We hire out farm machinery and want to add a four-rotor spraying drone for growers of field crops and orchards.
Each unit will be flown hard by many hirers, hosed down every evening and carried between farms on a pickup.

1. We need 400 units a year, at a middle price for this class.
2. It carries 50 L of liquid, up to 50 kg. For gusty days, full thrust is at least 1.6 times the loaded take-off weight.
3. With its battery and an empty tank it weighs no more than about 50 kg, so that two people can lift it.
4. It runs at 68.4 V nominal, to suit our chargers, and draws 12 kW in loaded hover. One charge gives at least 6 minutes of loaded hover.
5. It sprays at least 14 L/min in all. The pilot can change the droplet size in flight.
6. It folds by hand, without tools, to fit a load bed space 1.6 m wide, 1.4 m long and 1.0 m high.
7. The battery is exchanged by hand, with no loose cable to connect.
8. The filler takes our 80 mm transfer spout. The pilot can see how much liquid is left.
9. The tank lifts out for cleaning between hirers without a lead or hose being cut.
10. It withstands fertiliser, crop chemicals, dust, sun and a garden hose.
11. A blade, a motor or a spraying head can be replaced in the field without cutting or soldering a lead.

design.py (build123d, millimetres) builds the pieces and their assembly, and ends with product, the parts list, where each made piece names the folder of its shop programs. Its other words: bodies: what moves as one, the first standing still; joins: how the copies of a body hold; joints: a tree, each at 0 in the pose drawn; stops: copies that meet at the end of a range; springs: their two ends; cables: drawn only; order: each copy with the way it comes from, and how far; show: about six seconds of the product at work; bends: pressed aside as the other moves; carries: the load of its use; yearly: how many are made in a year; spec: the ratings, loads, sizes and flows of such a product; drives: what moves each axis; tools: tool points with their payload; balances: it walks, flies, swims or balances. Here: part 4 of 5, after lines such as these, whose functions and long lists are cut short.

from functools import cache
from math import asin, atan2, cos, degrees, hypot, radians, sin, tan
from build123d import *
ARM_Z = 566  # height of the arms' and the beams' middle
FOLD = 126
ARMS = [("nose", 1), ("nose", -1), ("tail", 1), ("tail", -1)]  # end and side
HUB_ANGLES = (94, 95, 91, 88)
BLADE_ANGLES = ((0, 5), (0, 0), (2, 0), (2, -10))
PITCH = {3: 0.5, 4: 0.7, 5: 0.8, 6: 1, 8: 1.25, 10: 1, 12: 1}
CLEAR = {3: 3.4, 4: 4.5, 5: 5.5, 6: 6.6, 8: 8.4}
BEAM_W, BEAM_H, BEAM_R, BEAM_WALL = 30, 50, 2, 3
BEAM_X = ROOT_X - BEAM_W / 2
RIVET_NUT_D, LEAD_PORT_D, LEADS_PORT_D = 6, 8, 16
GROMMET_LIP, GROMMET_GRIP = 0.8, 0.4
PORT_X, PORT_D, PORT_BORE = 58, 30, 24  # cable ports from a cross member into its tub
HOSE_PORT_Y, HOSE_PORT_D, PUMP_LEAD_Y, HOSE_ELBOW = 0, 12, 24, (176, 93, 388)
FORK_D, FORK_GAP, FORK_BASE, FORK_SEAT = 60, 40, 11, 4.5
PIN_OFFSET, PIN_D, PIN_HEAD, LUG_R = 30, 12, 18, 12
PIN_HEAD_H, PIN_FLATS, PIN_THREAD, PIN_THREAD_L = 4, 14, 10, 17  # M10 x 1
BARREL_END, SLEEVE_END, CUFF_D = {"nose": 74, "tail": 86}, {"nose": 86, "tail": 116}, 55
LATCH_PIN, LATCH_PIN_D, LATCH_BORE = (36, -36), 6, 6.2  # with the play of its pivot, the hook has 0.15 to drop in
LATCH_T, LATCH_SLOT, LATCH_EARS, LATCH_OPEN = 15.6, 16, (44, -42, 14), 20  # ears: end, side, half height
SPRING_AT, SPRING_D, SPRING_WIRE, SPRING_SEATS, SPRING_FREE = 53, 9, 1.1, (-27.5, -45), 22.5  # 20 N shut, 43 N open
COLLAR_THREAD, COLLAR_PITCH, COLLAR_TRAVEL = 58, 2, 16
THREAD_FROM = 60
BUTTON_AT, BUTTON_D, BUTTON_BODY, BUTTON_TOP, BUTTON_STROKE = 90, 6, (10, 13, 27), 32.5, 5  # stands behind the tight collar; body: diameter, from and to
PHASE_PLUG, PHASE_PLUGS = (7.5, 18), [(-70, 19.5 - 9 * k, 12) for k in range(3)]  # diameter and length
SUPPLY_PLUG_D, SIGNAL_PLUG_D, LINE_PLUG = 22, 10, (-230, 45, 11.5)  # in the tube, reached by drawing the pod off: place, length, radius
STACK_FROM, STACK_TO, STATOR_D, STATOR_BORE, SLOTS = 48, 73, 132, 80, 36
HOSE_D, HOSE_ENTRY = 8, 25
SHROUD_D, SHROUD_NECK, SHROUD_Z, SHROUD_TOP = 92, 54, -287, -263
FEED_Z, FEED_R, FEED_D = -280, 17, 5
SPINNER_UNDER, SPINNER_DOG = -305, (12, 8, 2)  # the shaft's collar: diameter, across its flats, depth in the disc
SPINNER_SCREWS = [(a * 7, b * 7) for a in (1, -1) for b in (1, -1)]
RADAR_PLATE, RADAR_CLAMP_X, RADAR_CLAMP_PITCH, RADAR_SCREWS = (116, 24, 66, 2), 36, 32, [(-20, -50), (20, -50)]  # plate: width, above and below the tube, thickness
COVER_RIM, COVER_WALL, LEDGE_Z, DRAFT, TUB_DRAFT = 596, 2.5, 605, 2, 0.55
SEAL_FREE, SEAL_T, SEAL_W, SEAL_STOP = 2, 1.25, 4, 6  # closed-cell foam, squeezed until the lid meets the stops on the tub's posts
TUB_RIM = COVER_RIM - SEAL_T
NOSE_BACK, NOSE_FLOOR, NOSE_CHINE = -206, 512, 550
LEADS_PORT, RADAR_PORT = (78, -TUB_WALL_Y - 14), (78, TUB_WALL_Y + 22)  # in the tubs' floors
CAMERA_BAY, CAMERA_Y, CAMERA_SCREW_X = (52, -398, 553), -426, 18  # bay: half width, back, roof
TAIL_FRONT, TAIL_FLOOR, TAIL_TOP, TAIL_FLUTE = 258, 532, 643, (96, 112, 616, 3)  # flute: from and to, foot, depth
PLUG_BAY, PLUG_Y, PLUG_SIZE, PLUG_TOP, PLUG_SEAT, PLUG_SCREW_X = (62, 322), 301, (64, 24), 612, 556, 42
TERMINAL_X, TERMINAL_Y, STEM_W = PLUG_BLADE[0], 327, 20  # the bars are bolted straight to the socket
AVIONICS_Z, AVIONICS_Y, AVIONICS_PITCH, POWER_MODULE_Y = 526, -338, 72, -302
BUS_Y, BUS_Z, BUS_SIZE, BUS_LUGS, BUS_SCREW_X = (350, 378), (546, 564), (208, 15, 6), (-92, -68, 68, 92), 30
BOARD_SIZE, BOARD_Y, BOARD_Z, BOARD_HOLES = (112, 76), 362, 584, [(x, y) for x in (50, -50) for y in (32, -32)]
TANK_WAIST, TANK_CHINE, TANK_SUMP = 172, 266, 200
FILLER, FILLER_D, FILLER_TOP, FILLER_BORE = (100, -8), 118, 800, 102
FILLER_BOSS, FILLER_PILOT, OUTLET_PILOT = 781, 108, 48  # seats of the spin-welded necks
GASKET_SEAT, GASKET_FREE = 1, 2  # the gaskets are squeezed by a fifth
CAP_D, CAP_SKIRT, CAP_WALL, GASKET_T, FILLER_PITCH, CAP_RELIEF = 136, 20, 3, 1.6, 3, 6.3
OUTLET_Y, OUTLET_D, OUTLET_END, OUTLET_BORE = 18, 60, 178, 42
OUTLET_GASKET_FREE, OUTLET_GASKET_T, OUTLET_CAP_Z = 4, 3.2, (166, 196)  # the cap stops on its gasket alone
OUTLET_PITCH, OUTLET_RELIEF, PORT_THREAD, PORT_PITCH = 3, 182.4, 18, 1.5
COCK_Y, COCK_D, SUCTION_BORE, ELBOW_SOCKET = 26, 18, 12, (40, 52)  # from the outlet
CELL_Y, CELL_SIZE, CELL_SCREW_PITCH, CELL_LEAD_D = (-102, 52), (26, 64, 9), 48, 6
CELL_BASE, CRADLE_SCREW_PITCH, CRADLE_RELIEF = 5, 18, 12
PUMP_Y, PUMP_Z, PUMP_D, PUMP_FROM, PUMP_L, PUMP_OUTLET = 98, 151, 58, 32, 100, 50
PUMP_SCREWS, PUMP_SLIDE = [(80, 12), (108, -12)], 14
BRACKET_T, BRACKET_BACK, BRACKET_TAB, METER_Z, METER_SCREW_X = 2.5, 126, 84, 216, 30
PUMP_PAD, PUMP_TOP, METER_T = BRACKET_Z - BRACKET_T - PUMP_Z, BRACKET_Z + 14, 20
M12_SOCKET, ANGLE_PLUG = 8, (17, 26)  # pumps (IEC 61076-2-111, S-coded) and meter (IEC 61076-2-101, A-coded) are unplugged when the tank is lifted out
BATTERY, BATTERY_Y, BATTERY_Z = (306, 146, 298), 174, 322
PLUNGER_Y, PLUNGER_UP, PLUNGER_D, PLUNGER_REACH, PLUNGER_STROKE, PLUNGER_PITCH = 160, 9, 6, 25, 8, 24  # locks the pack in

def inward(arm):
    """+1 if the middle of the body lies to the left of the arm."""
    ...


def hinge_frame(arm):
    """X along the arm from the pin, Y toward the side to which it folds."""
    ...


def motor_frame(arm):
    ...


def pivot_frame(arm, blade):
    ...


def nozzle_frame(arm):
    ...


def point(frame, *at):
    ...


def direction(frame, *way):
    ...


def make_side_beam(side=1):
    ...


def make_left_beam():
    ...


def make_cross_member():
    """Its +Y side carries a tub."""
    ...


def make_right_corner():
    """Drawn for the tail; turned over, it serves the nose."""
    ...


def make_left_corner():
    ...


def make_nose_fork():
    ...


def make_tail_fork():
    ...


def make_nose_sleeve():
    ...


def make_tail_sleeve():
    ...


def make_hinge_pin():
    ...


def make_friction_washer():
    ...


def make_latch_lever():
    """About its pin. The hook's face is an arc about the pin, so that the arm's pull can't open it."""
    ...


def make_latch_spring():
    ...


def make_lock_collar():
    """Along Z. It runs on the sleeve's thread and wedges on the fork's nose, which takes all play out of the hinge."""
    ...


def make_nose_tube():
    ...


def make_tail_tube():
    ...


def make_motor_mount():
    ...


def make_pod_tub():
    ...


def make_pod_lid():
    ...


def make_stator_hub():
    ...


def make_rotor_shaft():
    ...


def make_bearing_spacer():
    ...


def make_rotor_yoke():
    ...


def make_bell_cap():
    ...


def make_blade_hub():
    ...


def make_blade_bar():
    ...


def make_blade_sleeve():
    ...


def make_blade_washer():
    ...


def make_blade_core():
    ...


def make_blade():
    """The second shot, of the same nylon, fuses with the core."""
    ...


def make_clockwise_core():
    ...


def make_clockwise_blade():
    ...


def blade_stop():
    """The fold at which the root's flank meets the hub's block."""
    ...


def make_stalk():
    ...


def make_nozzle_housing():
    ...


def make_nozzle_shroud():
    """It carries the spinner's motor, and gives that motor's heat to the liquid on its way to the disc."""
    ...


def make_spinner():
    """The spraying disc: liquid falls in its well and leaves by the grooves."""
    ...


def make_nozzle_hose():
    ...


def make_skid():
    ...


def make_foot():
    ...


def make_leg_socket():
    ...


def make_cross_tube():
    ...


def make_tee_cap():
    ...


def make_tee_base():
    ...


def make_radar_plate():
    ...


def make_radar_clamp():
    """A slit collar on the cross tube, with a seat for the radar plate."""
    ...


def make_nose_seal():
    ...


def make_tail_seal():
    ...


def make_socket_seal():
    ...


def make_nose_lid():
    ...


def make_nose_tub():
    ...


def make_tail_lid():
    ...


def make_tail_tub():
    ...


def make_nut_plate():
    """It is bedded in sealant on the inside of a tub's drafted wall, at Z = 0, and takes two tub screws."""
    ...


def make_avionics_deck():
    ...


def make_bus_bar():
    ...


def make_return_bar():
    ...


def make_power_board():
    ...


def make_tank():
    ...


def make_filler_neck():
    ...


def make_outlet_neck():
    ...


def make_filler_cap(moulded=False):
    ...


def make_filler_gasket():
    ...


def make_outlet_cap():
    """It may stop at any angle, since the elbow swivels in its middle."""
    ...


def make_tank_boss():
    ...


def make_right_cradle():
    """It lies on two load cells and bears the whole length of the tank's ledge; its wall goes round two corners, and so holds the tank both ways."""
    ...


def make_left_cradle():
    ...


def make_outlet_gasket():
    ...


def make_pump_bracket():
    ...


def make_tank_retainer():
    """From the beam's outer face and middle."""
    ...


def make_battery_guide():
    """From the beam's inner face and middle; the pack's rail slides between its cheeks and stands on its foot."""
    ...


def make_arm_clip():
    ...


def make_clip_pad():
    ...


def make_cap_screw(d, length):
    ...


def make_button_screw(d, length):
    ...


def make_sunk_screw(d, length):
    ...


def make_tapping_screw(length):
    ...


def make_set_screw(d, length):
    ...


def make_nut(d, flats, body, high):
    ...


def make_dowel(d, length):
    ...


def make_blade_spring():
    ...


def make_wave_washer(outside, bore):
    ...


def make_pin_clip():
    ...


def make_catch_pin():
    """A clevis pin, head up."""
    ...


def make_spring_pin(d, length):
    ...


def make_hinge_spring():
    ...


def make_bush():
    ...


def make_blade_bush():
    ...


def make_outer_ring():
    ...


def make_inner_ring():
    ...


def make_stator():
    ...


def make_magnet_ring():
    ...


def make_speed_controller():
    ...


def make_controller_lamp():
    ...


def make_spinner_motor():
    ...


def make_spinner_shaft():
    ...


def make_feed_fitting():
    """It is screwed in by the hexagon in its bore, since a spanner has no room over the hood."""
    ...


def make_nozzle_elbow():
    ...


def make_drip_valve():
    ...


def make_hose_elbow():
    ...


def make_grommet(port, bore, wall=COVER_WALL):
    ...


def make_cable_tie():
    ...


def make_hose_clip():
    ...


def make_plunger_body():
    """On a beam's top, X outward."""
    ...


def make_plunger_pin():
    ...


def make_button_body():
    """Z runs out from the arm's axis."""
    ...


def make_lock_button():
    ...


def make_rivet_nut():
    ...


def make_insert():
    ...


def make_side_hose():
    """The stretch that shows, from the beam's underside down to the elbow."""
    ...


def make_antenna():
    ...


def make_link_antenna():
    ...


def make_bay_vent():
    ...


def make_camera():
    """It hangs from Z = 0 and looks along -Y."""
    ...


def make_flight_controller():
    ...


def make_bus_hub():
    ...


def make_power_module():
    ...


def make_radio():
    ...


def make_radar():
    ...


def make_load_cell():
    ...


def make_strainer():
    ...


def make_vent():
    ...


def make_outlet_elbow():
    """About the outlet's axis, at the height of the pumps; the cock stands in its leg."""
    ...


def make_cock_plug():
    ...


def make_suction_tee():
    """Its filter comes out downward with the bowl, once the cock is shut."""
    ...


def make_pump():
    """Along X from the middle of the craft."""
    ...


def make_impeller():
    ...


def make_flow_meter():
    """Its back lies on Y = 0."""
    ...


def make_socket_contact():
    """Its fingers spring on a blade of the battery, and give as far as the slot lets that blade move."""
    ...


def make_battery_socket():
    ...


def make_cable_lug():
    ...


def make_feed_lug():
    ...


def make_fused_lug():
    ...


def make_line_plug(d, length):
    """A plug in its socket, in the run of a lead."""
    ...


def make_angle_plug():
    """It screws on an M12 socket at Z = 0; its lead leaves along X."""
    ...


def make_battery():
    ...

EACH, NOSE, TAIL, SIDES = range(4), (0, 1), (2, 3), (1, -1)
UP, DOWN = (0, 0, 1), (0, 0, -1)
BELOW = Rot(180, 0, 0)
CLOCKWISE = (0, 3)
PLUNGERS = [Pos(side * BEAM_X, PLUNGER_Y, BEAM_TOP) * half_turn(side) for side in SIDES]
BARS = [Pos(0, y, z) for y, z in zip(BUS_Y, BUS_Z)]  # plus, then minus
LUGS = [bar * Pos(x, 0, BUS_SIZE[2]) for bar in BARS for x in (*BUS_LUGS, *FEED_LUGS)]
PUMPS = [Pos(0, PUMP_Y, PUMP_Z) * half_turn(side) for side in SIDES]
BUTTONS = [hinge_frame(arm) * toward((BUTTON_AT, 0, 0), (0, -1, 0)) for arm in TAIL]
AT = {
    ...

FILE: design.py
    "Hose elbow": [Plane((side * HOSE_ELBOW[0], *HOSE_ELBOW[1:]), x_dir=(-side, 0, 0), z_dir=Vector(-side, 0, 0).cross(Vector(UP))).location for side in SIDES],
    "Lead grommet": [*[Pos(side * BEAM_X, PUMP_LEAD_Y, ARM_Z - BEAM_H / 2) for side in SIDES], Pos(*RADAR_PORT, TAIL_FLOOR)],
    "Hose grommet": [Pos(side * BEAM_X, HOSE_PORT_Y, ARM_Z - BEAM_H / 2) for side in SIDES],
    "Side hose": [Pos(side * BEAM_X, HOSE_PORT_Y, ARM_Z - BEAM_H / 2) * Rot(0, 0, degrees(atan2(HOSE_ELBOW[1] - HOSE_PORT_Y, side * (HOSE_ELBOW[0] - BEAM_X)))) for side in SIDES],
    "Angle plug": [pump * Plane((PUMP_FROM + PUMP_L, 0, 0), x_dir=UP, z_dir=(1, 0, 0)).location for pump in PUMPS],
    "Meter plug": [Plane((0, BRACKET_BACK - METER_T, METER_Z), x_dir=(1, 0, 0), z_dir=(0, -1, 0)).location],
    "Socket contact": [Pos(side * TERMINAL_X, PLUG_Y, 0) for side in SIDES],
}


if __name__ == "__main__":
    right_beam = make_side_beam()
    left_beam = make_left_beam()
    right_corner = make_right_corner()
    left_corner = make_left_corner()
    cross_member = make_cross_member()
    beam_screw = make_button_screw(5, 12)
    cross_screw = make_button_screw(6, 12)
    rivet_nut = make_rivet_nut()
    top_rivet_nut = make_rivet_nut()
    plunger_body = make_plunger_body()
    plunger_pin = make_plunger_pin()
    plunger_screw = make_button_screw(4, 12)
    fitting_screw = make_button_screw(4, 12)
    arm_clip = make_arm_clip()
    clip_pad = make_clip_pad()
    battery_guide = make_battery_guide()
    tank_retainer = make_tank_retainer()
    load_cell = make_load_cell()
    cell_screw = make_button_screw(4, 16)
    cradle_screw = make_sunk_screw(4, 10)
    right_cradle = make_right_cradle()
    left_cradle = make_left_cradle()
    skid = make_skid()
    foot = make_foot()
    leg_socket = make_leg_socket()
    leg_set_screw = make_set_screw(5, 5)
    leg_screw = make_button_screw(6, 60)
    cross_tube = make_cross_tube()
    tee_cap = make_tee_cap()
    tee_base = make_tee_base()
    tee_screw = make_tapping_screw(16)
    cable_tie = make_cable_tie()
    radar_plate = make_radar_plate()
    radar_clamp = make_radar_clamp()
    pinch_screw = make_button_screw(4, 16)
    radar_clamp_screw = make_button_screw(4, 12)
    radar = make_radar()
    radar_screw = make_button_screw(4, 8)
    nose_fork = make_nose_fork()
    tail_fork = make_tail_fork()
    fork_screw = make_cap_screw(6, 16)
    hinge_pin = make_hinge_pin()
    friction_washer = make_friction_washer()
    hinge_spring = make_hinge_spring()
    hinge_nut = make_nut(PIN_THREAD, 16, 8.4, 11.4)
    pin_clip = make_pin_clip()
    catch_pin = make_catch_pin()
    nose_sleeve = make_nose_sleeve()
    tail_sleeve = make_tail_sleeve()
    hinge_bush = make_bush()
    latch_lever = make_latch_lever()
    latch_pin = make_spring_pin(LATCH_PIN_D, 30)
    latch_spring = make_latch_spring()
    lock_collar = make_lock_collar()
    button_body = make_button_body()
    lock_button = make_lock_button()
    nose_tube = make_nose_tube()
    tail_tube = make_tail_tube()
    tube_pin = make_dowel(6, 8)
    motor_mount = make_motor_mount()
    pod_tub = make_pod_tub()
    pod_lid = make_pod_lid()
    speed_controller = make_speed_controller()
    controller_lamp = make_controller_lamp()
    supply_plug = make_line_plug(SUPPLY_PLUG_D, LINE_PLUG[1])
    signal_plug = make_line_plug(SIGNAL_PLUG_D, LINE_PLUG[1])
    spinner_plug = make_line_plug(SIGNAL_PLUG_D, LINE_PLUG[1])
    phase_plug = make_line_plug(*PHASE_PLUG)
    stator_hub = make_stator_hub()
    stator = make_stator()
    clamp_screw = make_cap_screw(5, 20)
    lock_screw = make_cap_screw(4, 8)
    pod_lid_screw = make_button_screw(3, 10)
    controller_screw = make_cap_screw(4, 16)
    motor_screw = make_cap_screw(5, 20)
    stalk_screw = make_cap_screw(5, 16)
    keel_screw = make_button_screw(4, 12)
    pod_tub_screw = make_button_screw(5, 12)
    outer_ring = make_outer_ring()
    inner_ring = make_inner_ring()
    rotor_shaft = make_rotor_shaft()
    bearing_spacer = make_bearing_spacer()
    rotor_yoke = make_rotor_yoke()
    magnet_ring = make_magnet_ring()
    bell_cap = make_bell_cap()
    blade_hub = make_blade_hub()
    blade_bar = make_blade_bar()
    shaft_nut = make_nut(12, 18, 10.8, 14.4)
    hub_screw = make_cap_screw(5, 16)
    blade_sleeve = make_blade_sleeve()
    blade_bush = make_blade_bush()
    blade_washer = make_blade_washer()
    blade_spring = make_blade_spring()
    blade_screw = make_button_screw(8, 35)
    clockwise_blade = make_clockwise_blade()
    clockwise_core = make_clockwise_core()
    blade = make_blade()
    blade_core = make_blade_core()
    stalk = make_stalk()
    hose_clip = make_hose_clip()
    nozzle_housing = make_nozzle_housing()
    nozzle_shroud = make_nozzle_shroud()
    spinner_motor = make_spinner_motor()
    spinner_shaft = make_spinner_shaft()
    spinner = make_spinner()
    nozzle_elbow = make_nozzle_elbow()
    feed_fitting = make_feed_fitting()
    nozzle_hose = make_nozzle_hose()
    drip_valve = make_drip_valve()
    nozzle_screw = make_button_screw(4, 40)
    shroud_screw = make_button_screw(3, 8)
    spinner_screw = make_cap_screw(3, 12)
    spinner_nut = make_nut(6, 10, 5.2, 7)
    nose_tub = make_nose_tub()
    nose_lid = make_nose_lid()
    tail_tub = make_tail_tub()
    tail_lid = make_tail_lid()
    nose_seal = make_nose_seal()
    tail_seal = make_tail_seal()
    socket_seal = make_socket_seal()
    tub_screw = make_button_screw(4, 40)

    nut_plate = make_nut_plate()
    lid_screw = make_tapping_screw(13)
    lid_frame_screw = make_button_screw(3, 12)
    port_grommet = make_grommet(PORT_D, PORT_BORE, 3 + BEAM_WALL)
    bay_vent = make_bay_vent()
    antenna = make_antenna()
    link_antenna = make_link_antenna()
    antenna_nut = make_nut(12, 16, 3, 3)
    camera = make_camera()
    camera_screw = make_button_screw(3, 8)
    avionics_deck = make_avionics_deck()
    deck_screw = make_tapping_screw(9.5)
    flight_controller = make_flight_controller()
    bus_hub = make_bus_hub()
    radio = make_radio()
    power_module = make_power_module()
    bus_bar = make_bus_bar()
    return_bar = make_return_bar()
    bus_screw = make_tapping_screw(13)
    cable_lug = make_cable_lug()
    feed_lug = make_feed_lug()
    module_fuse = make_fused_lug()
    board_fuse = make_fused_lug()
    lug_washer = make_wave_washer(10, 5.3)
    lug_screw = make_cap_screw(5, 8)
    terminal_washer = make_wave_washer(16, CLEAR[8])
    terminal_screw = make_button_screw(8, 16)
    battery_socket = make_battery_socket()
    socket_contact = make_socket_contact()
    socket_screw = make_tapping_screw(13)
    power_board = make_power_board()
    board_screw = make_tapping_screw(9.5)
    battery = make_battery()
    tank = make_tank()
    filler_neck = make_filler_neck()
    outlet_neck = make_outlet_neck()
    tank_boss = make_tank_boss()
    tank_insert = make_insert()
    strainer = make_strainer()
    filler_gasket = make_filler_gasket()
    filler_cap = make_filler_cap()
    vent = make_vent()
    pump_bracket = make_pump_bracket()
    outlet_gasket = make_outlet_gasket()
    outlet_cap = make_outlet_cap()
    suction_tee = make_suction_tee()
    outlet_elbow = make_outlet_elbow()
    cock_plug = make_cock_plug()
    pump = make_pump()
    impeller = make_impeller()
    pump_screw = make_button_screw(4, 10)
    bracket_screw = make_button_screw(5, 10)
    flow_meter = make_flow_meter()
    angle_plug = make_angle_plug()
    meter_plug = make_angle_plug()
    meter_screw = make_button_screw(4, 8)
    hose_elbow = make_hose_elbow()
    hose_grommet = make_grommet(HOSE_PORT_D, HOSE_D - GROMMET_GRIP, BEAM_WALL)
    lead_grommet = make_grommet(LEAD_PORT_D, 4, BEAM_WALL)
    tub_grommet = make_grommet(LEADS_PORT_D, 11)
    side_hose = make_side_hose()
    assembly = Compound(children=[
        Pos(BEAM_X, 0, ARM_Z) * right_beam,  # Right beam-1
        Pos(-BEAM_X, 0, ARM_Z) * left_beam,  # Left beam-1
        *[place * right_corner for place in AT["Right corner"]],  # Right corner
        *[place * left_corner for place in AT["Left corner"]],  # Left corner
        *[place * cross_member for place in AT["Cross member"]],  # Cross member
        *[place * beam_screw for place in AT["Beam screw"]],  # Beam screw
        *[place * cross_screw for place in AT["Cross screw"]],  # Cross screw
        *[place * rivet_nut for place in AT["Rivet nut"]],  # Rivet nut
        *[place * top_rivet_nut for place in AT["Top rivet nut"]],  # Top rivet nut
        *[place * plunger_body for place in AT["Plunger body"]],  # Plunger body
        *[place * plunger_pin for place in AT["Plunger pin"]],  # Plunger pin
        *[place * plunger_screw for place in AT["Plunger screw"]],  # Plunger screw
        *[place * fitting_screw for place in AT["Fitting screw"]],  # Fitting screw
        *[place * arm_clip for place in AT["Arm clip"]],  # Arm clip
        *[place * clip_pad for place in AT["Clip pad"]],  # Clip pad
        *[place * battery_guide for place in AT["Battery guide"]],  # Battery guide
        *[place * tank_retainer for place in AT["Tank retainer"]],  # Tank retainer
        *[place * load_cell for place in AT["Load cell"]],  # Load cell
        *[place * cell_screw for place in AT["Cell screw"]],  # Cell screw
        *[place * cradle_screw for place in AT["Cradle screw"]],  # Cradle screw
        Location() * right_cradle,  # Right cradle-1
        Location() * left_cradle,  # Left cradle-1
        *[place * skid for place in AT["Skid"]],  # Skid
        *[place * foot for place in AT["Foot"]],  # Foot
        *[place * leg_socket for place in AT["Leg socket"]],  # Leg socket
        *[place * leg_set_screw for place in AT["Leg set screw"]],  # Leg set screw
        *[place * leg_screw for place in AT["Leg screw"]],  # Leg screw
        *[place * cross_tube for place in AT["Cross tube"]],  # Cross tube
        *[place * tee_cap for place in AT["Tee cap"]],  # Tee cap
        *[place * tee_base for place in AT["Tee base"]],  # Tee base
        *[place * tee_screw for place in AT["Tee screw"]],  # Tee screw
        *[place * cable_tie for place in AT["Cable tie"]],  # Cable tie
        *[place * radar_plate for place in AT["Radar plate"]],  # Radar plate
        *[place * radar_clamp for place in AT["Radar clamp"]],  # Radar clamp
        *[place * pinch_screw for place in AT["Pinch screw"]],  # Pinch screw
        *[place * radar_clamp_screw for place in AT["Radar clamp screw"]],  # Radar clamp screw
        *[place * radar for place in AT["Radar"]],  # Radar
        *[place * radar_screw for place in AT["Radar screw"]],  # Radar screw
        *[place * nose_fork for place in AT["Nose fork"]],  # Nose fork
        *[place * tail_fork for place in AT["Tail fork"]],  # Tail fork
        *[place * fork_screw for place in AT["Fork screw"]],  # Fork screw
        *[place * hinge_pin for place in AT["Hinge pin"]],  # Hinge pin
        *[place * friction_washer for place in AT["Friction washer"]],  # Friction washer
        *[place * hinge_spring for place in AT["Hinge spring"]],  # Hinge spring
        *[place * hinge_nut for place in AT["Hinge nut"]],  # Hinge nut
        *[place * pin_clip for place in AT["Pin clip"]],  # Pin clip
        *[place * catch_pin for place in AT["Catch pin"]],  # Catch pin
        *[place * nose_sleeve for place in AT["Nose sleeve"]],  # Nose sleeve
        *[place * tail_sleeve for place in AT["Tail sleeve"]],  # Tail sleeve
        *[place * hinge_bush for place in AT["Hinge bush"]],  # Hinge bush
        *[place * latch_lever for place in AT["Latch lever"]],  # Latch lever
        *[place * latch_pin for place in AT["Latch pin"]],  # Latch pin
        *[place * latch_spring for place in AT["Latch spring"]],  # Latch spring
        *[place * lock_collar for place in AT["Lock collar"]],  # Lock collar
        *[place * button_body for place in AT["Button body"]],  # Button body
        *[place * lock_button for place in AT["Lock button"]],  # Lock button
        *[place * nose_tube for place in AT["Nose tube"]],  # Nose tube
        *[place * tail_tube for place in AT["Tail tube"]],  # Tail tube
        *[place * tube_pin for place in AT["Tube pin"]],  # Tube pin
        *[place * motor_mount for place in AT["Motor mount"]],  # Motor mount
        *[place * pod_tub for place in AT["Pod tub"]],  # Pod tub
        *[place * pod_lid for place in AT["Pod lid"]],  # Pod lid
        *[place * speed_controller for place in AT["Speed controller"]],  # Speed controller
        *[place * controller_lamp for place in AT["Controller lamp"]],  # Controller lamp
        *[place * supply_plug for place in AT["Supply plug"]],  # Supply plug
        *[place * signal_plug for place in AT["Signal plug"]],  # Signal plug
        *[place * spinner_plug for place in AT["Spinner plug"]],  # Spinner plug
        *[place * phase_plug for place in AT["Phase plug"]],  # Phase plug
        *[place * stator_hub for place in AT["Stator hub"]],  # Stator hub
        *[place * stator for place in AT["Stator"]],  # Stator
        *[place * clamp_screw for place in AT["Clamp screw"]],  # Clamp screw
        *[place * lock_screw for place in AT["Lock screw"]],  # Lock screw
        *[place * pod_lid_screw for place in AT["Pod lid screw"]],  # Pod lid screw
        *[place * controller_screw for place in AT["Controller screw"]],  # Controller screw
        *[place * motor_screw for place in AT["Motor screw"]],  # Motor screw
        *[place * stalk_screw for place in AT["Stalk screw"]],  # Stalk screw
        *[place * keel_screw for place in AT["Keel screw"]],  # Keel screw
        *[place * pod_tub_screw for place in AT["Pod tub screw"]],  # Pod tub screw
        *[place * outer_ring for place in AT["Outer ring"]],  # Outer ring
        *[place * inner_ring for place in AT["Inner ring"]],  # Inner ring
        *[place * rotor_shaft for place in AT["Rotor shaft"]],  # Rotor shaft
        *[place * bearing_spacer for place in AT["Bearing spacer"]],  # Bearing spacer
        *[place * rotor_yoke for place in AT["Rotor yoke"]],  # Rotor yoke
        *[place * magnet_ring for place in AT["Magnet ring"]],  # Magnet ring
        *[place * bell_cap for place in AT["Bell cap"]],  # Bell cap
        *[place * blade_hub for place in AT["Blade hub"]],  # Blade hub
        *[place * blade_bar for place in AT["Blade bar"]],  # Blade bar
        *[place * shaft_nut for place in AT["Shaft nut"]],  # Shaft nut
        *[place * hub_screw for place in AT["Hub screw"]],  # Hub screw
        *[place * blade_sleeve for place in AT["Blade sleeve"]],  # Blade sleeve
        *[place * blade_bush for place in AT["Blade bush"]],  # Blade bush
        *[place * blade_washer for place in AT["Blade washer"]],  # Blade washer
        *[place * blade_spring for place in AT["Blade spring"]],  # Blade spring
        *[place * blade_screw for place in AT["Blade screw"]],  # Blade screw
        *[place * clockwise_blade for place in AT["Clockwise blade"]],  # Clockwise blade
        *[place * clockwise_core for place in AT["Clockwise core"]],  # Clockwise core
        *[place * blade for place in AT["Blade"]],  # Blade
        *[place * blade_core for place in AT["Blade core"]],  # Blade core
        *[place * stalk for place in AT["Stalk"]],  # Stalk
        *[place * hose_clip for place in AT["Hose clip"]],  # Hose clip
        *[place * nozzle_housing for place in AT["Nozzle housing"]],  # Nozzle housing
        *[place * nozzle_shroud for place in AT["Nozzle shroud"]],  # Nozzle shroud
        *[place * spinner_motor for place in AT["Spinner motor"]],  # Spinner motor
        *[place * spinner_shaft for place in AT["Spinner shaft"]],  # Spinner shaft
        *[place * spinner for place in AT["Spinner"]],  # Spinner
        *[place * nozzle_elbow for place in AT["Nozzle elbow"]],  # Nozzle elbow
        *[place * feed_fitting for place in AT["Feed fitting"]],  # Feed fitting
        *[place * nozzle_hose for place in AT["Nozzle hose"]],  # Nozzle hose
        *[place * drip_valve for place in AT["Drip valve"]],  # Drip valve
        *[place * nozzle_screw for place in AT["Nozzle screw"]],  # Nozzle screw
        *[place * shroud_screw for place in AT["Shroud screw"]],  # Shroud screw
        *[place * spinner_screw for place in AT["Spinner screw"]],  # Spinner screw
        *[place * spinner_nut for place in AT["Spinner nut"]],  # Spinner nut
        Location() * nose_tub,  # Nose tub-1
        Location() * nose_lid,  # Nose lid-1
        Location() * tail_tub,  # Tail tub-1
        Location() * tail_lid,  # Tail lid-1
        Pos(0, 0, TUB_RIM) * nose_seal,  # Nose seal-1
        Pos(0, 0, TUB_RIM) * tail_seal,  # Tail seal-1
        Pos(0, PLUG_Y, LEDGE_Z - COVER_WALL - SEAL_T) * socket_seal,  # Socket seal-1
        *[place * tub_screw for place in AT["Tub screw"]],  # Tub screw
        *[place * nut_plate for place in AT["Nut plate"]],  # Nut plate
        *[place * lid_screw for place in AT["Lid screw"]],  # Lid screw
        *[place * lid_frame_screw for place in AT["Lid frame screw"]],  # Lid frame screw
        *[place * port_grommet for place in AT["Port grommet"]],  # Port grommet
        *[place * bay_vent for place in AT["Bay vent"]],  # Bay vent
        *[place * antenna for place in AT["Antenna"]],  # Antenna
        *[place * link_antenna for place in AT["Link antenna"]],  # Link antenna
        *[place * antenna_nut for place in AT["Antenna nut"]],  # Antenna nut
        Pos(0, CAMERA_Y, CAMERA_BAY[2]) * camera,  # Camera-1
        *[place * camera_screw for place in AT["Camera screw"]],  # Camera screw
        Pos(0, 0, AVIONICS_Z) * avionics_deck,  # Avionics deck-1
        *[place * deck_screw for place in AT["Deck screw"]],  # Deck screw
        Pos(0, AVIONICS_Y, AVIONICS_Z + 2) * flight_controller,  # Flight controller-1
        Pos(-AVIONICS_PITCH, AVIONICS_Y, AVIONICS_Z + 2) * bus_hub,  # Bus hub-1
        Pos(AVIONICS_PITCH, AVIONICS_Y, AVIONICS_Z + 2) * radio,  # Radio-1
        Pos(0, POWER_MODULE_Y, AVIONICS_Z + 2) * power_module,  # Power module-1
        BARS[0] * bus_bar,  # Bus bar-1
        BARS[1] * return_bar,  # Return bar-1
        *[place * bus_screw for place in AT["Bus screw"]],  # Bus screw
        *[place * cable_lug for place in AT["Cable lug"]],  # Cable lug
        *[place * feed_lug for place in AT["Feed lug"]],  # Feed lug
        LUGS[4] * module_fuse,  # Module fuse-1
        LUGS[5] * board_fuse,  # Board fuse-1
        *[place * lug_washer for place in AT["Lug washer"]],  # Lug washer
        *[place * lug_screw for place in AT["Lug screw"]],  # Lug screw
        *[place * terminal_washer for place in AT["Terminal washer"]],  # Terminal washer
        *[place * terminal_screw for place in AT["Terminal screw"]],  # Terminal screw
        Pos(0, PLUG_Y, 0) * battery_socket,  # Battery socket-1
        *[place * socket_contact for place in AT["Socket contact"]],  # Socket contact
        *[place * socket_screw for place in AT["Socket screw"]],  # Socket screw
        Pos(0, BOARD_Y, BOARD_Z) * power_board,  # Power board-1
        *[place * board_screw for place in AT["Board screw"]],  # Board screw
        Pos(0, BATTERY_Y, 0) * battery,  # Battery-1
        Location() * tank,  # Tank-1
        Pos(*FILLER, FILLER_BOSS) * filler_neck,  # Filler neck-1
        Pos(0, OUTLET_Y, TANK_SUMP) * BELOW * outlet_neck,  # Outlet neck-1
        *[place * tank_boss for place in AT["Tank boss"]],  # Tank boss
        *[place * tank_insert for place in AT["Tank insert"]],  # Tank insert
        Pos(*FILLER, FILLER_TOP) * strainer,  # Strainer-1
        Pos(*FILLER, FILLER_TOP + (GASKET_T - GASKET_FREE) / 2) * filler_gasket,  # Filler gasket-1
        Pos(*FILLER, FILLER_TOP + GASKET_T) * filler_cap,  # Filler cap-1
        Pos(*FILLER, FILLER_TOP + GASKET_T) * vent,  # Vent-1
        Location() * pump_bracket,  # Pump bracket-1
        Pos(0, OUTLET_Y, OUTLET_END - (OUTLET_GASKET_T + OUTLET_GASKET_FREE) / 2) * outlet_gasket,  # Outlet gasket-1
        Pos(0, OUTLET_Y, 0) * outlet_cap,  # Outlet cap-1
        Pos(0, PUMP_Y, PUMP_Z) * suction_tee,  # Suction tee-1
        Pos(0, OUTLET_Y, PUMP_Z) * outlet_elbow,  # Outlet elbow-1
        Pos(0, OUTLET_Y + COCK_Y, PUMP_Z) * cock_plug,  # Cock plug-1
        *[place * pump for place in AT["Pump"]],  # Pump
        *[place * impeller for place in AT["Impeller"]],  # Impeller
        *[place * pump_screw for place in AT["Pump screw"]],  # Pump screw
        *[place * bracket_screw for place in AT["Bracket screw"]],  # Bracket screw
        Pos(0, BRACKET_BACK, METER_Z) * flow_meter,  # Flow meter-1
        *[place * angle_plug for place in AT["Angle plug"]],  # Angle plug
        *[place * meter_plug for place in AT["Meter plug"]],  # Meter plug
        *[place * meter_screw for place in AT["Meter screw"]],  # Meter screw
        *[place * hose_elbow for place in AT["Hose elbow"]],  # Hose elbow
        *[place * hose_grommet for place in AT["Hose grommet"]],  # Hose grommet
        *[place * lead_grommet for place in AT["Lead grommet"]],  # Lead grommet
        Pos(*LEADS_PORT, NOSE_FLOOR) * tub_grommet,  # Tub grommet-1
        *[place * side_hose for place in AT["Side hose"]],  # Side hose
    ])


# ======== Product ========
def copies(name):
    return [f"{name}-{k + 1}" for k in range(len(AT[name]))]


def share(name, index, count):
    """The copies of a piece that belong to one of count like groups."""
    each = len(AT[name]) // count
    return copies(name)[index * each:(index + 1) * each]


def xyz(v):
    return [round(c, 4) + 0.0 for c in v]


def made(folder, material, finish, **more):
    return {"folder": folder, "material": material, "finish": finish, **more}


def unit(name, finish, material, grams, *threads):
    return {"bought": name, "finish": finish, "material": material, "grams": grams, **({"threads": list(threads)} if threads else {})}


def thread(male, d, start, end, pitch=None):
    return {"male": male, "d": d, "pitch": pitch or PITCH[d], "from": xyz(start), "to": xyz(end)}


def screw(name):
    """Stainless, against fertiliser; the screws of the frame, the hinges and the rotors are A4-80."""
    return {"bought": name, "finish": BRIGHT, "material": "stainless steel 316"}


ALU, HARD_ALU, SHEET, NYLON, STAINLESS, HARD_STAINLESS = "aluminium 6061-T6", "aluminium 7075-T6", "aluminium 5052-H32", "PA6-GF30", "stainless steel 304", "stainless steel 420"
ANODISED, BLACK, GREY, TANK_GREY, BRIGHT = "black anodised", "black plastic", "#8e9293 plastic", "#c4c7c9 plastic", "stainless steel"
MOTOR = "frameless outrunner motor 132 x 25, 45 rpm/V, 68 V, 3 kW, 11 kW peak"
CONTROLLER = "potted motor controller with lamp and flying leads, 18 cells, 80 A, 200 A peak, CAN"
SPINNER_MOTOR, PUMP = "sealed brushless motor 35 x 34 with driver, 68 V 350 W", "brushless motor with impeller pump and driver, FKM seals, 68 V 200 W, 8 L/min at 3 bar"
PLUNGER = "sprung locking plunger with foot and rest position, pin 6, stroke 8"
BUTTON = "sprung push button in a smooth sleeve, 10 x 14, stroke 5, 8 N"
COCK = "swivel elbow M18x1.5 with plug cock and 16 mm push-in socket, FKM seals"
SOCKET = "sealed two-pole blade socket with floating contacts and M8 terminals, 100 V 400 A, 700 A peak"
PIECES = {
    "Right beam": made("right_beam", ALU, ANODISED),
    "Left beam": made("left_beam", ALU, ANODISED),
    "Cross member": made("cross_member", ALU, ANODISED),
    "Right corner": made("right_corner", ALU, ANODISED),
    "Left corner": made("left_corner", ALU, ANODISED),
    "Arm clip": made("arm_clip", NYLON, BLACK),
    "Clip pad": made("clip_pad", "rubber EPDM", "black rubber"),
    "Battery guide": made("battery_guide", SHEET, ANODISED),
    "Tank retainer": made("tank_retainer", SHEET, ANODISED),
    "Skid": made("skid", ALU, "black paint"),
    "Foot": made("foot", "rubber EPDM", "black rubber"),
    "Leg socket": made("leg_socket", ALU, ANODISED),
    "Cross tube": made("cross_tube", ALU, ANODISED),
    "Tee cap": made("tee_cap", NYLON, BLACK),
    "Tee base": made("tee_base", NYLON, BLACK),
    "Radar plate": made("radar_plate", SHEET, ANODISED),
    "Radar clamp": made("radar_clamp", ALU, ANODISED),
    "Nose fork": made("nose_fork", HARD_ALU, ANODISED),
    "Tail fork": made("tail_fork", HARD_ALU, ANODISED),
    "Hinge pin": made("hinge_pin", HARD_STAINLESS, BRIGHT, threads=[thread(True, PIN_THREAD, (0, 0, -FORK_D / 2 - 1), (0, 0, -FORK_D / 2 - PIN_THREAD_L))]),
    "Friction washer": made("friction_washer", "phenolic laminate", "#4a3020 plastic"),
    "Nose sleeve": made("nose_sleeve", HARD_ALU, ANODISED),
    "Tail sleeve": made("tail_sleeve", HARD_ALU, ANODISED, threads=[thread(True, COLLAR_THREAD, (THREAD_FROM, 0, 0), (BARREL_END["tail"], 0, 0), COLLAR_PITCH)]),
    "Lock collar": made("lock_collar", HARD_ALU, ANODISED, threads=[thread(False, COLLAR_THREAD, (0, 0, THREAD_FROM + 2), (0, 0, BARREL_END["tail"]), COLLAR_PITCH)]),
    "Latch lever": made("latch_lever", HARD_ALU, ANODISED),
    "Latch spring": made("latch_spring", STAINLESS, BRIGHT),
    "Nose tube": made("nose_tube", HARD_ALU, "#34353a paint"),
    "Tail tube": made("tail_tube", HARD_ALU, "#34353a paint"),
    "Motor mount": made("motor_mount", ALU, ANODISED),
    "Pod tub": made("pod_tub", NYLON, BLACK),
    "Pod lid": made("pod_lid", NYLON, "#303236 plastic"),
    "Stator hub": made("stator_hub", ALU, ANODISED),
    "Rotor shaft": made("rotor_shaft", HARD_STAINLESS, BRIGHT),
    "Bearing spacer": made("bearing_spacer", ALU, "aluminium"),
    "Rotor yoke": made("rotor_yoke", "mild steel S235", "black paint"),
    "Bell cap": made("bell_cap", ALU, ANODISED),
    "Blade hub": made("blade_hub", HARD_ALU, ANODISED),
    "Blade bar": made("blade_bar", HARD_ALU, ANODISED),
    "Blade sleeve": made("blade_sleeve", STAINLESS, BRIGHT),
    "Blade washer": made("blade_washer", "acetal (POM)", BLACK),
    "Blade": made("blade", NYLON, "#44474f plastic"),
    "Blade core": made("blade_core", NYLON, "#44474f plastic"),
    "Clockwise blade": made("clockwise_blade", NYLON, "#44474f plastic"),
    "Clockwise core": made("clockwise_core", NYLON, "#44474f plastic"),
    "Stalk": made("stalk", NYLON, BLACK),
    "Nozzle housing": made("nozzle_housing", ALU, ANODISED),
    "Nozzle shroud": made("nozzle_shroud", ALU, ANODISED),
    "Spinner": made("spinner", "acetal (POM)", BLACK),
    "Nose tub": made("nose_tub", "ASA", GREY),
    "Nose lid": made("nose_lid", "ASA", GREY),
    "Tail tub": made("tail_tub", "PC-ABS V0", GREY),  # it carries the live bus bars; a light-stable grade
    "Tail lid": made("tail_lid", "ASA", GREY),
    "Nose seal": made("nose_seal", "foam", "black rubber"),
    "Tail seal": made("tail_seal", "foam", "black rubber"),
    "Socket seal": made("socket_seal", "foam", "black rubber"),
    "Avionics deck": made("avionics_deck", SHEET, ANODISED),
    "Bus bar": made("bus_bar", "copper", "tin"),
    "Return bar": made("return_bar", "copper", "tin"),
    "Power board": made("power_board", "FR4", "green"),
    "Tank": made("tank", "HDPE", TANK_GREY),
    "Filler neck": made("filler_neck", "HDPE", TANK_GREY, threads=[thread(True, FILLER_D, (0, 0, 0), (0, 0, FILLER_TOP - FILLER_BOSS), FILLER_PITCH)]),
    "Outlet neck": made("outlet_neck", "HDPE", TANK_GREY, threads=[thread(True, OUTLET_D, (0, 0, 0), (0, 0, TANK_SUMP - OUTLET_END), OUTLET_PITCH)]),
    "Tank boss": made("tank_boss", "HDPE", TANK_GREY),
    "Filler cap": made("filler_cap", "PP", "#46484b plastic", threads=[thread(False, FILLER_D, (0, 0, -CAP_SKIRT), (0, 0, -CAP_RELIEF), FILLER_PITCH)]),
    "Filler gasket": made("filler_gasket", "rubber FKM", "black rubber"),
    "Outlet cap": made("outlet_cap", "acetal (POM)", BLACK, threads=[thread(False, OUTLET_D, (0, 0, OUTLET_RELIEF), (0, 0, OUTLET_CAP_Z[1]), OUTLET_PITCH),
                                                                    thread(False, PORT_THREAD, (0, 0, OUTLET_CAP_Z[0]), (0, 0, OUTLET_END - OUTLET_GASKET_T), PORT_PITCH)]),
    "Outlet gasket": made("outlet_gasket", "rubber FKM", "black rubber"),
    "Pump bracket": made("pump_bracket", SHEET, ANODISED),
    "Right cradle": made("right_cradle", ALU, ANODISED),
    "Left cradle": made("left_cradle", ALU, ANODISED),
    "Nut plate": made("nut_plate", ALU, ANODISED),
    "Stator": unit(MOTOR, "copper", "electrical steel M270-35A", 1150),
    "Magnet ring": unit(MOTOR, "nickel", "NdFeB", 260),
    "Speed controller": unit(CONTROLLER, ANODISED, "aluminium", 470),
    "Controller lamp": unit(CONTROLLER, "white plastic", "PC", 10),
    "Supply plug": unit("keyed two-pole plug and socket, sealed, 100 V 90 A, 200 A peak", BLACK, "PA6", 35),
    "Signal plug": unit("keyed five-pole plug and socket, sealed, 100 V 8 A", BLACK, "PA6", 7),
    "Spinner plug": unit("keyed four-pole plug and socket, sealed, 100 V 8 A", BLACK, "PA6", 7),
    "Phase plug": unit("sleeved bullet plug and socket 6 mm, 200 A peak", BLACK, "brass", 4),
    "Spinner motor": unit(SPINNER_MOTOR, ANODISED, "aluminium", 105, *[thread(False, 3, (x, y, SHROUD_TOP), (x, y, SHROUD_TOP + 8)) for x, y in SPINNER_SCREWS]),
    "Spinner shaft": unit(SPINNER_MOTOR, BRIGHT, "stainless steel", 45, thread(True, 6, (0, 0, SPINNER_UNDER - 8), (0, 0, SPINNER_UNDER + 2))),
    "Pump": unit(PUMP, BLACK, "PP", 310, thread(True, 12, (PUMP_FROM + PUMP_L, 0, 0), (PUMP_FROM + PUMP_L + M12_SOCKET, 0, 0)), *[thread(False, 4, (x, y, PUMP_PAD), (x, y, PUMP_PAD - 10)) for x, y in PUMP_SCREWS]),
    "Impeller": unit(PUMP, BLACK, "PPS", 90),
    "Nozzle elbow": unit("plug-in stem elbow for 8 mm hose", BLACK, "acetal", 6),
    "Feed fitting": unit("straight push-in fitting M10x1 with inner hexagon and thread sealant, for 8 mm", BRIGHT, "stainless steel", 7, thread(True, 10, (SHROUD_NECK / 2 - 6, 0, FEED_Z), (SHROUD_NECK / 2, 0, FEED_Z))),
    "Nozzle hose": unit("polyurethane hose 8 x 6", "white plastic", "TPU", 2),
    "Drip valve": unit("push-in anti-drip check valve for 8 mm hose", BLACK, "acetal", 12),
    "Hose elbow": unit("push-in elbow for 8 mm hose", BLACK, "acetal", 8),
    "Side hose": unit("polyurethane hose 8 x 6", "white plastic", "TPU", 6),
    "Hose grommet": unit("rubber grommet 12 x 8", "black rubber", "rubber", 1),
    "Lead grommet": unit("rubber grommet 8 x 4", "black rubber", "rubber", 0.5),
    "Tub grommet": unit("rubber grommet 16 x 11", "black rubber", "rubber", 1),
    **{name: unit("knurled blind rivet nut M4, flush head", "aluminium", "aluminium", 0.5, thread(False, 4, (0, 0, 0), (0, 0, -10))) for name in ("Rivet nut", "Top rivet nut")},
    "Port grommet": unit("rubber grommet 30 x 24", "black rubber", "rubber", 3),  # filled with sealant round its leads, as are the other grommets of the tubs
    "Bay vent": unit("snap-in membrane vent 8, IP67", BLACK, "silicone", 1),
    "Cable tie": unit("cable tie 4 mm", BLACK, "PA6", 0.5),
    "Plunger body": unit(PLUNGER, BLACK, "zinc", 30),
    "Plunger pin": unit(PLUNGER, BLACK, "stainless steel", 12),
    "Suction tee": unit("push-in tee for 16 mm with stem and screw-on filter bowl", BLACK, "PP", 40),
    "Outlet elbow": unit(COCK, BLACK, "PP", 34, thread(True, PORT_THREAD, (0, 0, OUTLET_CAP_Z[0] - PUMP_Z), (0, 0, OUTLET_CAP_Z[0] - PUMP_Z + 8), PORT_PITCH)),
    "Cock plug": unit(COCK, BLACK, "PP", 5),
    "Flow meter": unit("two-channel flow meter, 12 V 1 W, CAN", BLACK, "PP", 90, thread(True, 12, (0, -METER_T, 0), (0, -METER_T - M12_SOCKET, 0)),
                       *[thread(False, 4, (side * METER_SCREW_X, 0, 0), (side * METER_SCREW_X, -7, 0)) for side in SIDES]),
    "Angle plug": unit("keyed M12 angle plug, S-coded, four poles, IP67, 100 V 12 A", BLACK, "TPU", 14, thread(False, 12, (0, 0, 0), (0, 0, M12_SOCKET + 1))),
    "Meter plug": unit("keyed M12 angle plug, A-coded, five poles, IP67, 60 V 4 A", BLACK, "TPU", 14, thread(False, 12, (0, 0, 0), (0, 0, M12_SOCKET + 1))),
    "Strainer": unit("filler strainer basket 100", "white plastic", "PP", 28),
    "Vent": unit("silicone umbrella vent valve 14, opens at 0.3 kPa", "#46484b rubber", "silicone", 2),
    "Load cell": unit("sealed load cell 100 kg with overload stop", ANODISED, "aluminium", 40,
                      *[thread(False, 4, (0, y, CELL_SIZE[2]), (0, y, 1)) for y in (CRADLE_SCREW_PITCH / 2, -CRADLE_SCREW_PITCH / 2)]),
    "Radar": unit("24 GHz radar, 12 V 2 W, CAN", BLACK, "PC", 110, *[thread(False, 4, (x, y, 0), (x, y, 8)) for x, y in RADAR_SCREWS]),
    "Camera": unit("pilot's camera with lamp, 12 V 3 W", BLACK, "aluminium", 90, *[thread(False, 3, (side * CAMERA_SCREW_X, 0, 0), (side * CAMERA_SCREW_X, 0, -8)) for side in SIDES]),
    "Antenna": unit("RTK helical antenna with M12 stud", GREY, "ASA", 28, thread(True, 12, (0, 0, -7), (0, 0, 0))),
    "Link antenna": unit("2.4 GHz whip antenna with sealed M12 stud", BLACK, "TPE", 14, thread(True, 12, (0, 0, -7), (0, 0, 0))),
    "Antenna nut": unit("panel nut M12x1", "nickel", "brass", 3, thread(False, 12, (0, 0, 0), (0, 0, 3))),
    "Flight controller": unit("agricultural flight controller, 12 V 2 W, on damping pads", ANODISED, "aluminium", 90),
    "Bus hub": unit("CAN hub with load cell inputs and fused ports, 12 V 1 W", BLACK, "ABS", 55),
    "Radio": unit("radio link and RTK receiver with fan, 12 V 3 W", BLACK, "aluminium", 110),
    "Power module": unit("potted avionics supply with two converters, 100 V to 12 V 5 A", ANODISED, "aluminium", 55),
    "Battery socket": unit(SOCKET, BLACK, "PBT-GF30 V0", 70),
    "Socket contact": unit(SOCKET, "tin", "copper", 120, thread(False, 8, (0, TERMINAL_Y - PLUG_Y, BUS_Z[0] + BUS_SIZE[2]), (0, TERMINAL_Y - PLUG_Y, BUS_Z[1]))),
    "Cable lug": unit("ring lug M5 for 10 mm2", "tin", "copper", 6),
    "Feed lug": unit("ring lug M5 for 1 to 4 mm2", "tin", "copper", 2),
    "Module fuse": unit("ring lug M5 for 1 mm2 with insulated fuse, 5 A, breaks 2 kA at 100 V", BLACK, "copper", 9),
    "Board fuse": unit("ring lug M5 for 4 mm2 with insulated fuse, 30 A, breaks 2 kA at 100 V", BLACK, "copper", 9),
    "Battery": unit("lithium battery 18S 68.4 V 30 Ah with protection, thermistor, switch, precharge and fuse", "#3a3c40 plastic", "PC", 13500),
    "Hinge bush": unit("bronze-backed plain bush ISO 3547, 12 x 14 x 15", "bronze", "phosphor bronze", 5),
    "Outer ring": {"bought": "BEARING 6002"},  # 2RS C3
    "Inner ring": {"bought": "BEARING 6002"},
    "Pin clip": screw("DIN6799 7"),
    "Catch pin": unit("hardened stainless clevis pin with groove, 8 x 64", BRIGHT, HARD_STAINLESS, 27),
    "Latch pin": unit("stainless coiled spring pin ISO 8750, 6 x 30", BRIGHT, STAINLESS, 4),
    "Tube pin": screw("ISO2338 6x8"),
    "Shaft nut": screw("ISO10511 M12x1"),
    "Blade spring": unit("disc spring DIN 2093 C 25", BRIGHT, "spring steel", 2),
    "Blade bush": unit("solid bronze bush with graphite plugs, 12 x 16 x 12", "bronze", "bronze", 8),
    "Hinge spring": unit("stainless conical spring washer DIN 6796, M10", BRIGHT, "stainless spring steel 301", 6.5),
    "Lock button": unit(BUTTON, BLACK, "acetal", 1),
    "Button body": unit(BUTTON, BRIGHT, "stainless steel", 4),
    "Hose clip": unit("stainless steel cable tie 5 mm", BRIGHT, "stainless steel", 2),
    "Tank insert": {"bought": "INSERT M5x8"},
    "Lug washer": screw("DIN137 M5"),
    "Spinner nut": screw("ISO7040 M6"),
    "Leg set screw": screw("ISO4026 M5x5"),
    "Blade screw": screw("ISO7380 M8x35"),
    "Beam screw": screw("ISO7380 M5x12"),
    "Cross screw": screw("ISO7380 M6x12"),
    "Plunger screw": screw("ISO7380 M4x12"),
    "Fitting screw": screw("ISO7380 M4x12"),
    "Cell screw": screw("ISO7380 M4x16"),
    "Cradle screw": screw("ISO10642 M4x10"),
    "Leg screw": screw("ISO7380 M6x60"),
    "Tee screw": screw("TAPPING 3.5x16"),
    "Pinch screw": screw("ISO7380 M4x16"),
    "Radar clamp screw": screw("ISO7380 M4x12"),
    "Radar screw": screw("ISO7380 M4x8"),
    "Fork screw": screw("ISO4762 M6x16"),
    "Clamp screw": screw("ISO4762 M5x20"),
    "Lock screw": screw("ISO4762 M4x8"),
    "Pod lid screw": screw("ISO7380 M3x10"),
    "Controller screw": screw("ISO4762 M4x16"),
    "Motor screw": screw("ISO4762 M5x20"),
    "Stalk screw": screw("ISO4762 M5x16"),
    "Keel screw": screw("ISO7380 M4x12"),
    "Pod tub screw": screw("ISO7380 M5x12"),
    "Hub screw": screw("ISO4762 M5x16"),
    "Nozzle screw": screw("ISO7380 M4x40"),
    "Shroud screw": screw("ISO7380 M3x8"),
    "Spinner screw": screw("ISO4762 M3x12"),
    "Tub screw": screw("ISO7380 M4x40"),
    "Lid screw": screw("TAPPING 3.5x13"),
    "Lid frame screw": screw("ISO7380 M3x12"),
    "Camera screw": screw("ISO7380 M3x8"),
    "Deck screw": screw("TAPPING 3.5x9.5"),
    "Bus screw": screw("TAPPING 3.5x13"),
    "Lug screw": screw("ISO4762 M5x8"),
    "Terminal washer": screw("DIN137 M8"),
    "Terminal screw": screw("ISO7380 M8x16"),
    "Socket screw": screw("TAPPING 3.5x13"),
    "Board screw": screw("TAPPING 3.5x9.5"),
    "Pump screw": screw("ISO7380 M4x10"),
    "Bracket screw": screw("ISO7380 M5x10"),
    "Meter screw": screw("ISO7380 M4x8"),
    "Hinge nut": screw("ISO10511 M10x1"),
}

ARM_NAMES = ["right nose", "left nose", "right tail", "left tail"]
SIDE_NAMES = ["right", "left"]
POD = ("Hinge bush", "Friction washer", "Tube pin", "Motor mount", "Pod tub", "Pod lid", "Speed controller", "Controller lamp", "Supply plug", "Signal plug", "Phase plug",
       "Stator hub", "Stator", "Clamp screw", "Lock screw", "Pod lid screw", "Controller screw", "Motor screw", "Keel screw", "Outer ring")
NOSE_ARM = ("Nose sleeve", "Nose tube", "Latch pin", "Latch spring", "Stalk", "Stalk screw", "Nozzle housing", "Nozzle shroud", "Spinner motor", "Feed fitting", "Nozzle elbow", "Nozzle hose", "Drip valve",
            "Nozzle screw", "Shroud screw", "Spinner screw", "Hose clip", "Spinner plug")
TAIL_ARM = ("Tail sleeve", "Tail tube", "Button body", "Pod tub screw")
ROTOR = ("Inner ring", "Rotor shaft", "Bearing spacer", "Rotor yoke", "Magnet ring", "Bell cap", "Blade hub", "Blade bar", "Shaft nut", "Hub screw", "Blade sleeve", "Blade washer", "Blade spring", "Blade screw")


def own(name, arm):
    """An arm's copies of a piece."""
    if name in ("Blade", "Blade core", "Clockwise blade", "Clockwise core"):
        return share(name, arm // 2, 2)
    return share(name, arm % 2, 2) if name in (*NOSE_ARM, *TAIL_ARM, "Latch lever", "Lock collar", "Lock button", "Catch pin", "Pin clip", "Nose fork", "Tail fork", "Spinner", "Spinner shaft", "Spinner nut") else share(name, arm, 4)


def one(name, arm):
    return own(name.replace("*", ARMS[arm][0].title()), arm)[0]


def blades(arm):
    return own("Clockwise blade" if arm in CLOCKWISE else "Blade", arm)


def cores(arm):
    return own("Clockwise core" if arm in CLOCKWISE else "Blade core", arm)


def hinge(name, on, moves, frame, way=UP, **more):
    return {"name": name, "type": "hinge", "on": on, "moves": moves, "at": xyz(frame.position), "axis": xyz(direction(frame, *way)), **more}


BLADE_FOLD = round(blade_stop(), 1)
UNLOCKED, UNSCREWED = 360 * COLLAR_TRAVEL / COLLAR_PITCH, 360 * (SLEEVE_END["tail"] - THREAD_FROM) / COLLAR_PITCH


def stowed(arm):
    """Blades folded together and turned clear of the body."""
    name, way = ARM_NAMES[arm], -inward(arm)
    return {f"{name} rotor": 90 - HUB_ANGLES[arm] + way * STOW_ANGLE[ARMS[arm][0]], f"{name} blade 1": 88 - BLADE_ANGLES[arm][0], f"{name} blade 2": -88 - BLADE_ANGLES[arm][1]}


def pressed(arm):
    return {f"{ARM_NAMES[arm]} button": BUTTON_STROKE} if arm in TAIL else {}


def unlocked(arm):
    return {**pressed(arm), f"{ARM_NAMES[arm]} lock": LATCH_OPEN if arm in NOSE else UNLOCKED}


STOW_ANGLE = {"nose": -30, "tail": -15}
bodies, joints, stops, joins, drives, springs = {"frame": []}, [], [], [], [], []

for arm, name in enumerate(ARM_NAMES):
    body, rotor, lock, frame = f"{name} arm", f"{name} rotor", f"{name} lock", hinge_frame(arm)
    bodies[body] = [copy for piece in (*POD, *(NOSE_ARM if arm in NOSE else TAIL_ARM)) for copy in own(piece, arm)]
    bodies[rotor] = [copy for piece in ROTOR for copy in own(piece, arm)]
    bodies[lock] = own("Latch lever" if arm in NOSE else "Lock collar", arm)
    first = {**stowed(arm), **unlocked(arm), **({**stowed(arm + 2), **unlocked(arm + 2), f"{ARM_NAMES[arm + 2]} fold": FOLD} if arm in NOSE else stowed(arm - 2))}
    joints.append(hinge(f"{name} fold", "frame", body, frame * Pos(0, PIN_OFFSET, 0), range=[0, FOLD], after=first,
                        holds_by=[bodies[lock][0], one("Catch pin" if arm in NOSE else "Tail fork", arm)]))
    stops += [{"joint": f"{name} fold", "at": at, "between": [one("* sleeve", arm), one("* fork", arm)]} for at in (0, FOLD)]
    if arm in NOSE:
        joints.append(hinge(lock, body, lock, frame * Pos(*LATCH_PIN, 0), range=[0, LATCH_OPEN]))
        stops += [{"joint": lock, "at": at, "between": [bodies[lock][0], one("Nose sleeve", arm)]} for at in (0, LATCH_OPEN)]
        springs.append({"copy": one("Latch spring", arm), "from": [body, xyz(point(frame, SPRING_AT, SPRING_SEATS[0], 0))], "to": [lock, xyz(point(frame, SPRING_AT, SPRING_SEATS[1], 0))]})
        spinner = f"{SIDE_NAMES[arm]} spinner"
        bodies[spinner] = [one(piece, arm) for piece in ("Spinner", "Spinner shaft", "Spinner nut")]
        joints.append(hinge(spinner, body, spinner, nozzle_frame(arm) * Pos(0, 0, SHROUD_TOP)))
        drives.append({"joint": spinner, "by": [one("Spinner motor", arm), one("Spinner shaft", arm)], "rated": 0.28, "peak": 0.5, "speed": 72000})
        joins += [[one("Pin clip", arm), one("Catch pin", arm), "snap"], [one("Latch pin", arm), one("Nose sleeve", arm), "press"], [f"Clip pad-{arm + 1}", f"Arm clip-{arm + 1}", "glue"],
                  [one("Stalk", arm), one("Nozzle housing", arm), "glue"], [one("Hose clip", arm), one("Stalk", arm), "tie"]]
        joins += [[one(stem, arm), one(fitting, arm), "press"] for stem, fitting in (("Nozzle hose", "Nozzle elbow"), ("Nozzle hose", "Drip valve"), ("Nozzle elbow", "Feed fitting"))]  # collets and O-rings grip them
    else:
        button = f"{name} button"
        bodies[button] = own("Lock button", arm)
        joints.append({**hinge(button, body, button, BUTTONS[arm % 2] * Pos(0, 0, BUTTON_BODY[2]), DOWN, range=[0, BUTTON_STROKE]), "type": "slide"})
        joints.append({**hinge(lock, body, lock, frame * Pos(THREAD_FROM, 0, 0), (1, 0, 0), range=[0, UNSCREWED], comes_out=True, after=pressed(arm)), "type": "screw", "pitch": COLLAR_PITCH})
        stops.append({"joint": lock, "at": 0, "between": [bodies[lock][0], one("Tail fork", arm)]})
        joins.append([one("Button body", arm), one("Tail sleeve", arm), "glue"])
    joints.append(hinge(rotor, body, rotor, motor_frame(arm) * Pos(0, 0, STACK_FROM)))
    drives.append({"joint": rotor, "by": [one("Stator", arm), one("Magnet ring", arm)], "rated": 16, "peak": 36, "speed": 15600})
    for k, blade in enumerate(blades(arm)):
        fold, spread = f"{name} blade {k + 1}", BLADE_ANGLES[arm][k]
        bush, core = own("Blade bush", arm)[k], cores(arm)[k]
        bodies[fold] = [blade, core, bush]
        joins += [[blade, core, "overmould"], [bush, blade, "press"], [bush, core, "press"]]
        joints.append(hinge(fold, rotor, fold, pivot_frame(arm, k), range=[-BLADE_FOLD - spread, BLADE_FOLD - spread], holds_by=[own("Blade washer", arm)[2 * k + 1], blade],
                            after={rotor: 0}))
    joins += [[one("* tube", arm), one("* sleeve", arm), "glue"], [one("Motor mount", arm), one("* tube", arm), "clamp"],
              [one("Stator", arm), one("Stator hub", arm), "glue"], [one("Magnet ring", arm), one("Rotor yoke", arm), "glue"], [one("Rotor yoke", arm), one("Bell cap", arm), "glue"],
              [one("Rotor shaft", arm), one("Bell cap", arm), "press"], *[[bush, one("* sleeve", arm), "press"] for bush in own("Hinge bush", arm)],
              *[[part, one("* sleeve", arm), "glue"] for part in (*own("Friction washer", arm), *own("Tube pin", arm))], *[[race, one("Stator hub", arm), "press"] for race in own("Outer ring", arm)]]
    corner, skid = f"{SIDE_NAMES[arm % 2].title()} corner-{arm // 2 + 1}", f"Skid-{arm % 2 + 1}"
    joins += [[corner, f"{SIDE_NAMES[arm % 2].title()} beam-1", "glue"], [corner, f"Cross member-{arm // 2 + 1}", "glue"], [skid, one("Leg socket", arm), "glue"],
              [one("Tee cap", arm), skid, "clamp"], [one("Tee cap", arm), f"Cross tube-{arm // 2 + 1}", "clamp"], [f"Foot-{arm + 1}", f"Skid-{arm // 2 + 1}", "glue"],
              [f"Radar clamp-{arm + 1}", f"Cross tube-{arm // 2 + 1}", "clamp"]]
for k, side in enumerate(SIDE_NAMES):
    bodies[f"{side} pump"] = [f"Impeller-{k + 1}"]
    joints.append(hinge(f"{side} pump", "frame", f"{side} pump", PUMPS[k] * Pos(PUMP_OUTLET, 0, 0), (1, 0, 0)))
    drives.append({"joint": f"{side} pump", "by": [f"Pump-{k + 1}", f"Impeller-{k + 1}"], "rated": 0.17, "peak": 0.4, "speed": 54000})
    hose, grommet, beam = f"Side hose-{k + 1}", f"Hose grommet-{k + 1}", f"{side.title()} beam-1"
    joins += [[f"Lead grommet-{k + 1}", beam, "snap"], *[[nut, beam, "crimp"] for nut in (*share("Rivet nut", k, 2), *share("Top rivet nut", k, 2))]]
    joins += [[grommet, beam, "snap"], [hose, grommet, "press"]]  # this hose runs on in one length to the nozzle; inside it is drawn as a cable
    joins += [[f"Pump-{k + 1}", "Suction tee-1", "press"], [f"Hose elbow-{k + 1}", hose, "press"]]  # push-in fittings with collets and O-rings
    joins += [[port, f"Cross member-{k + 1}", "snap"] for port in share("Port grommet", k, 2)]
    joins += [["Tank-1", f"{side.title()} cradle-1", "rests"]]
    bodies[f"{side} plunger"] = [f"Plunger pin-{k + 1}"]
    joints.append({**hinge(f"{side} plunger", "frame", f"{side} plunger", PLUNGERS[k] * Pos(0, 0, PLUNGER_UP), (1, 0, 0), range=[0, PLUNGER_STROKE]), "type": "slide"})
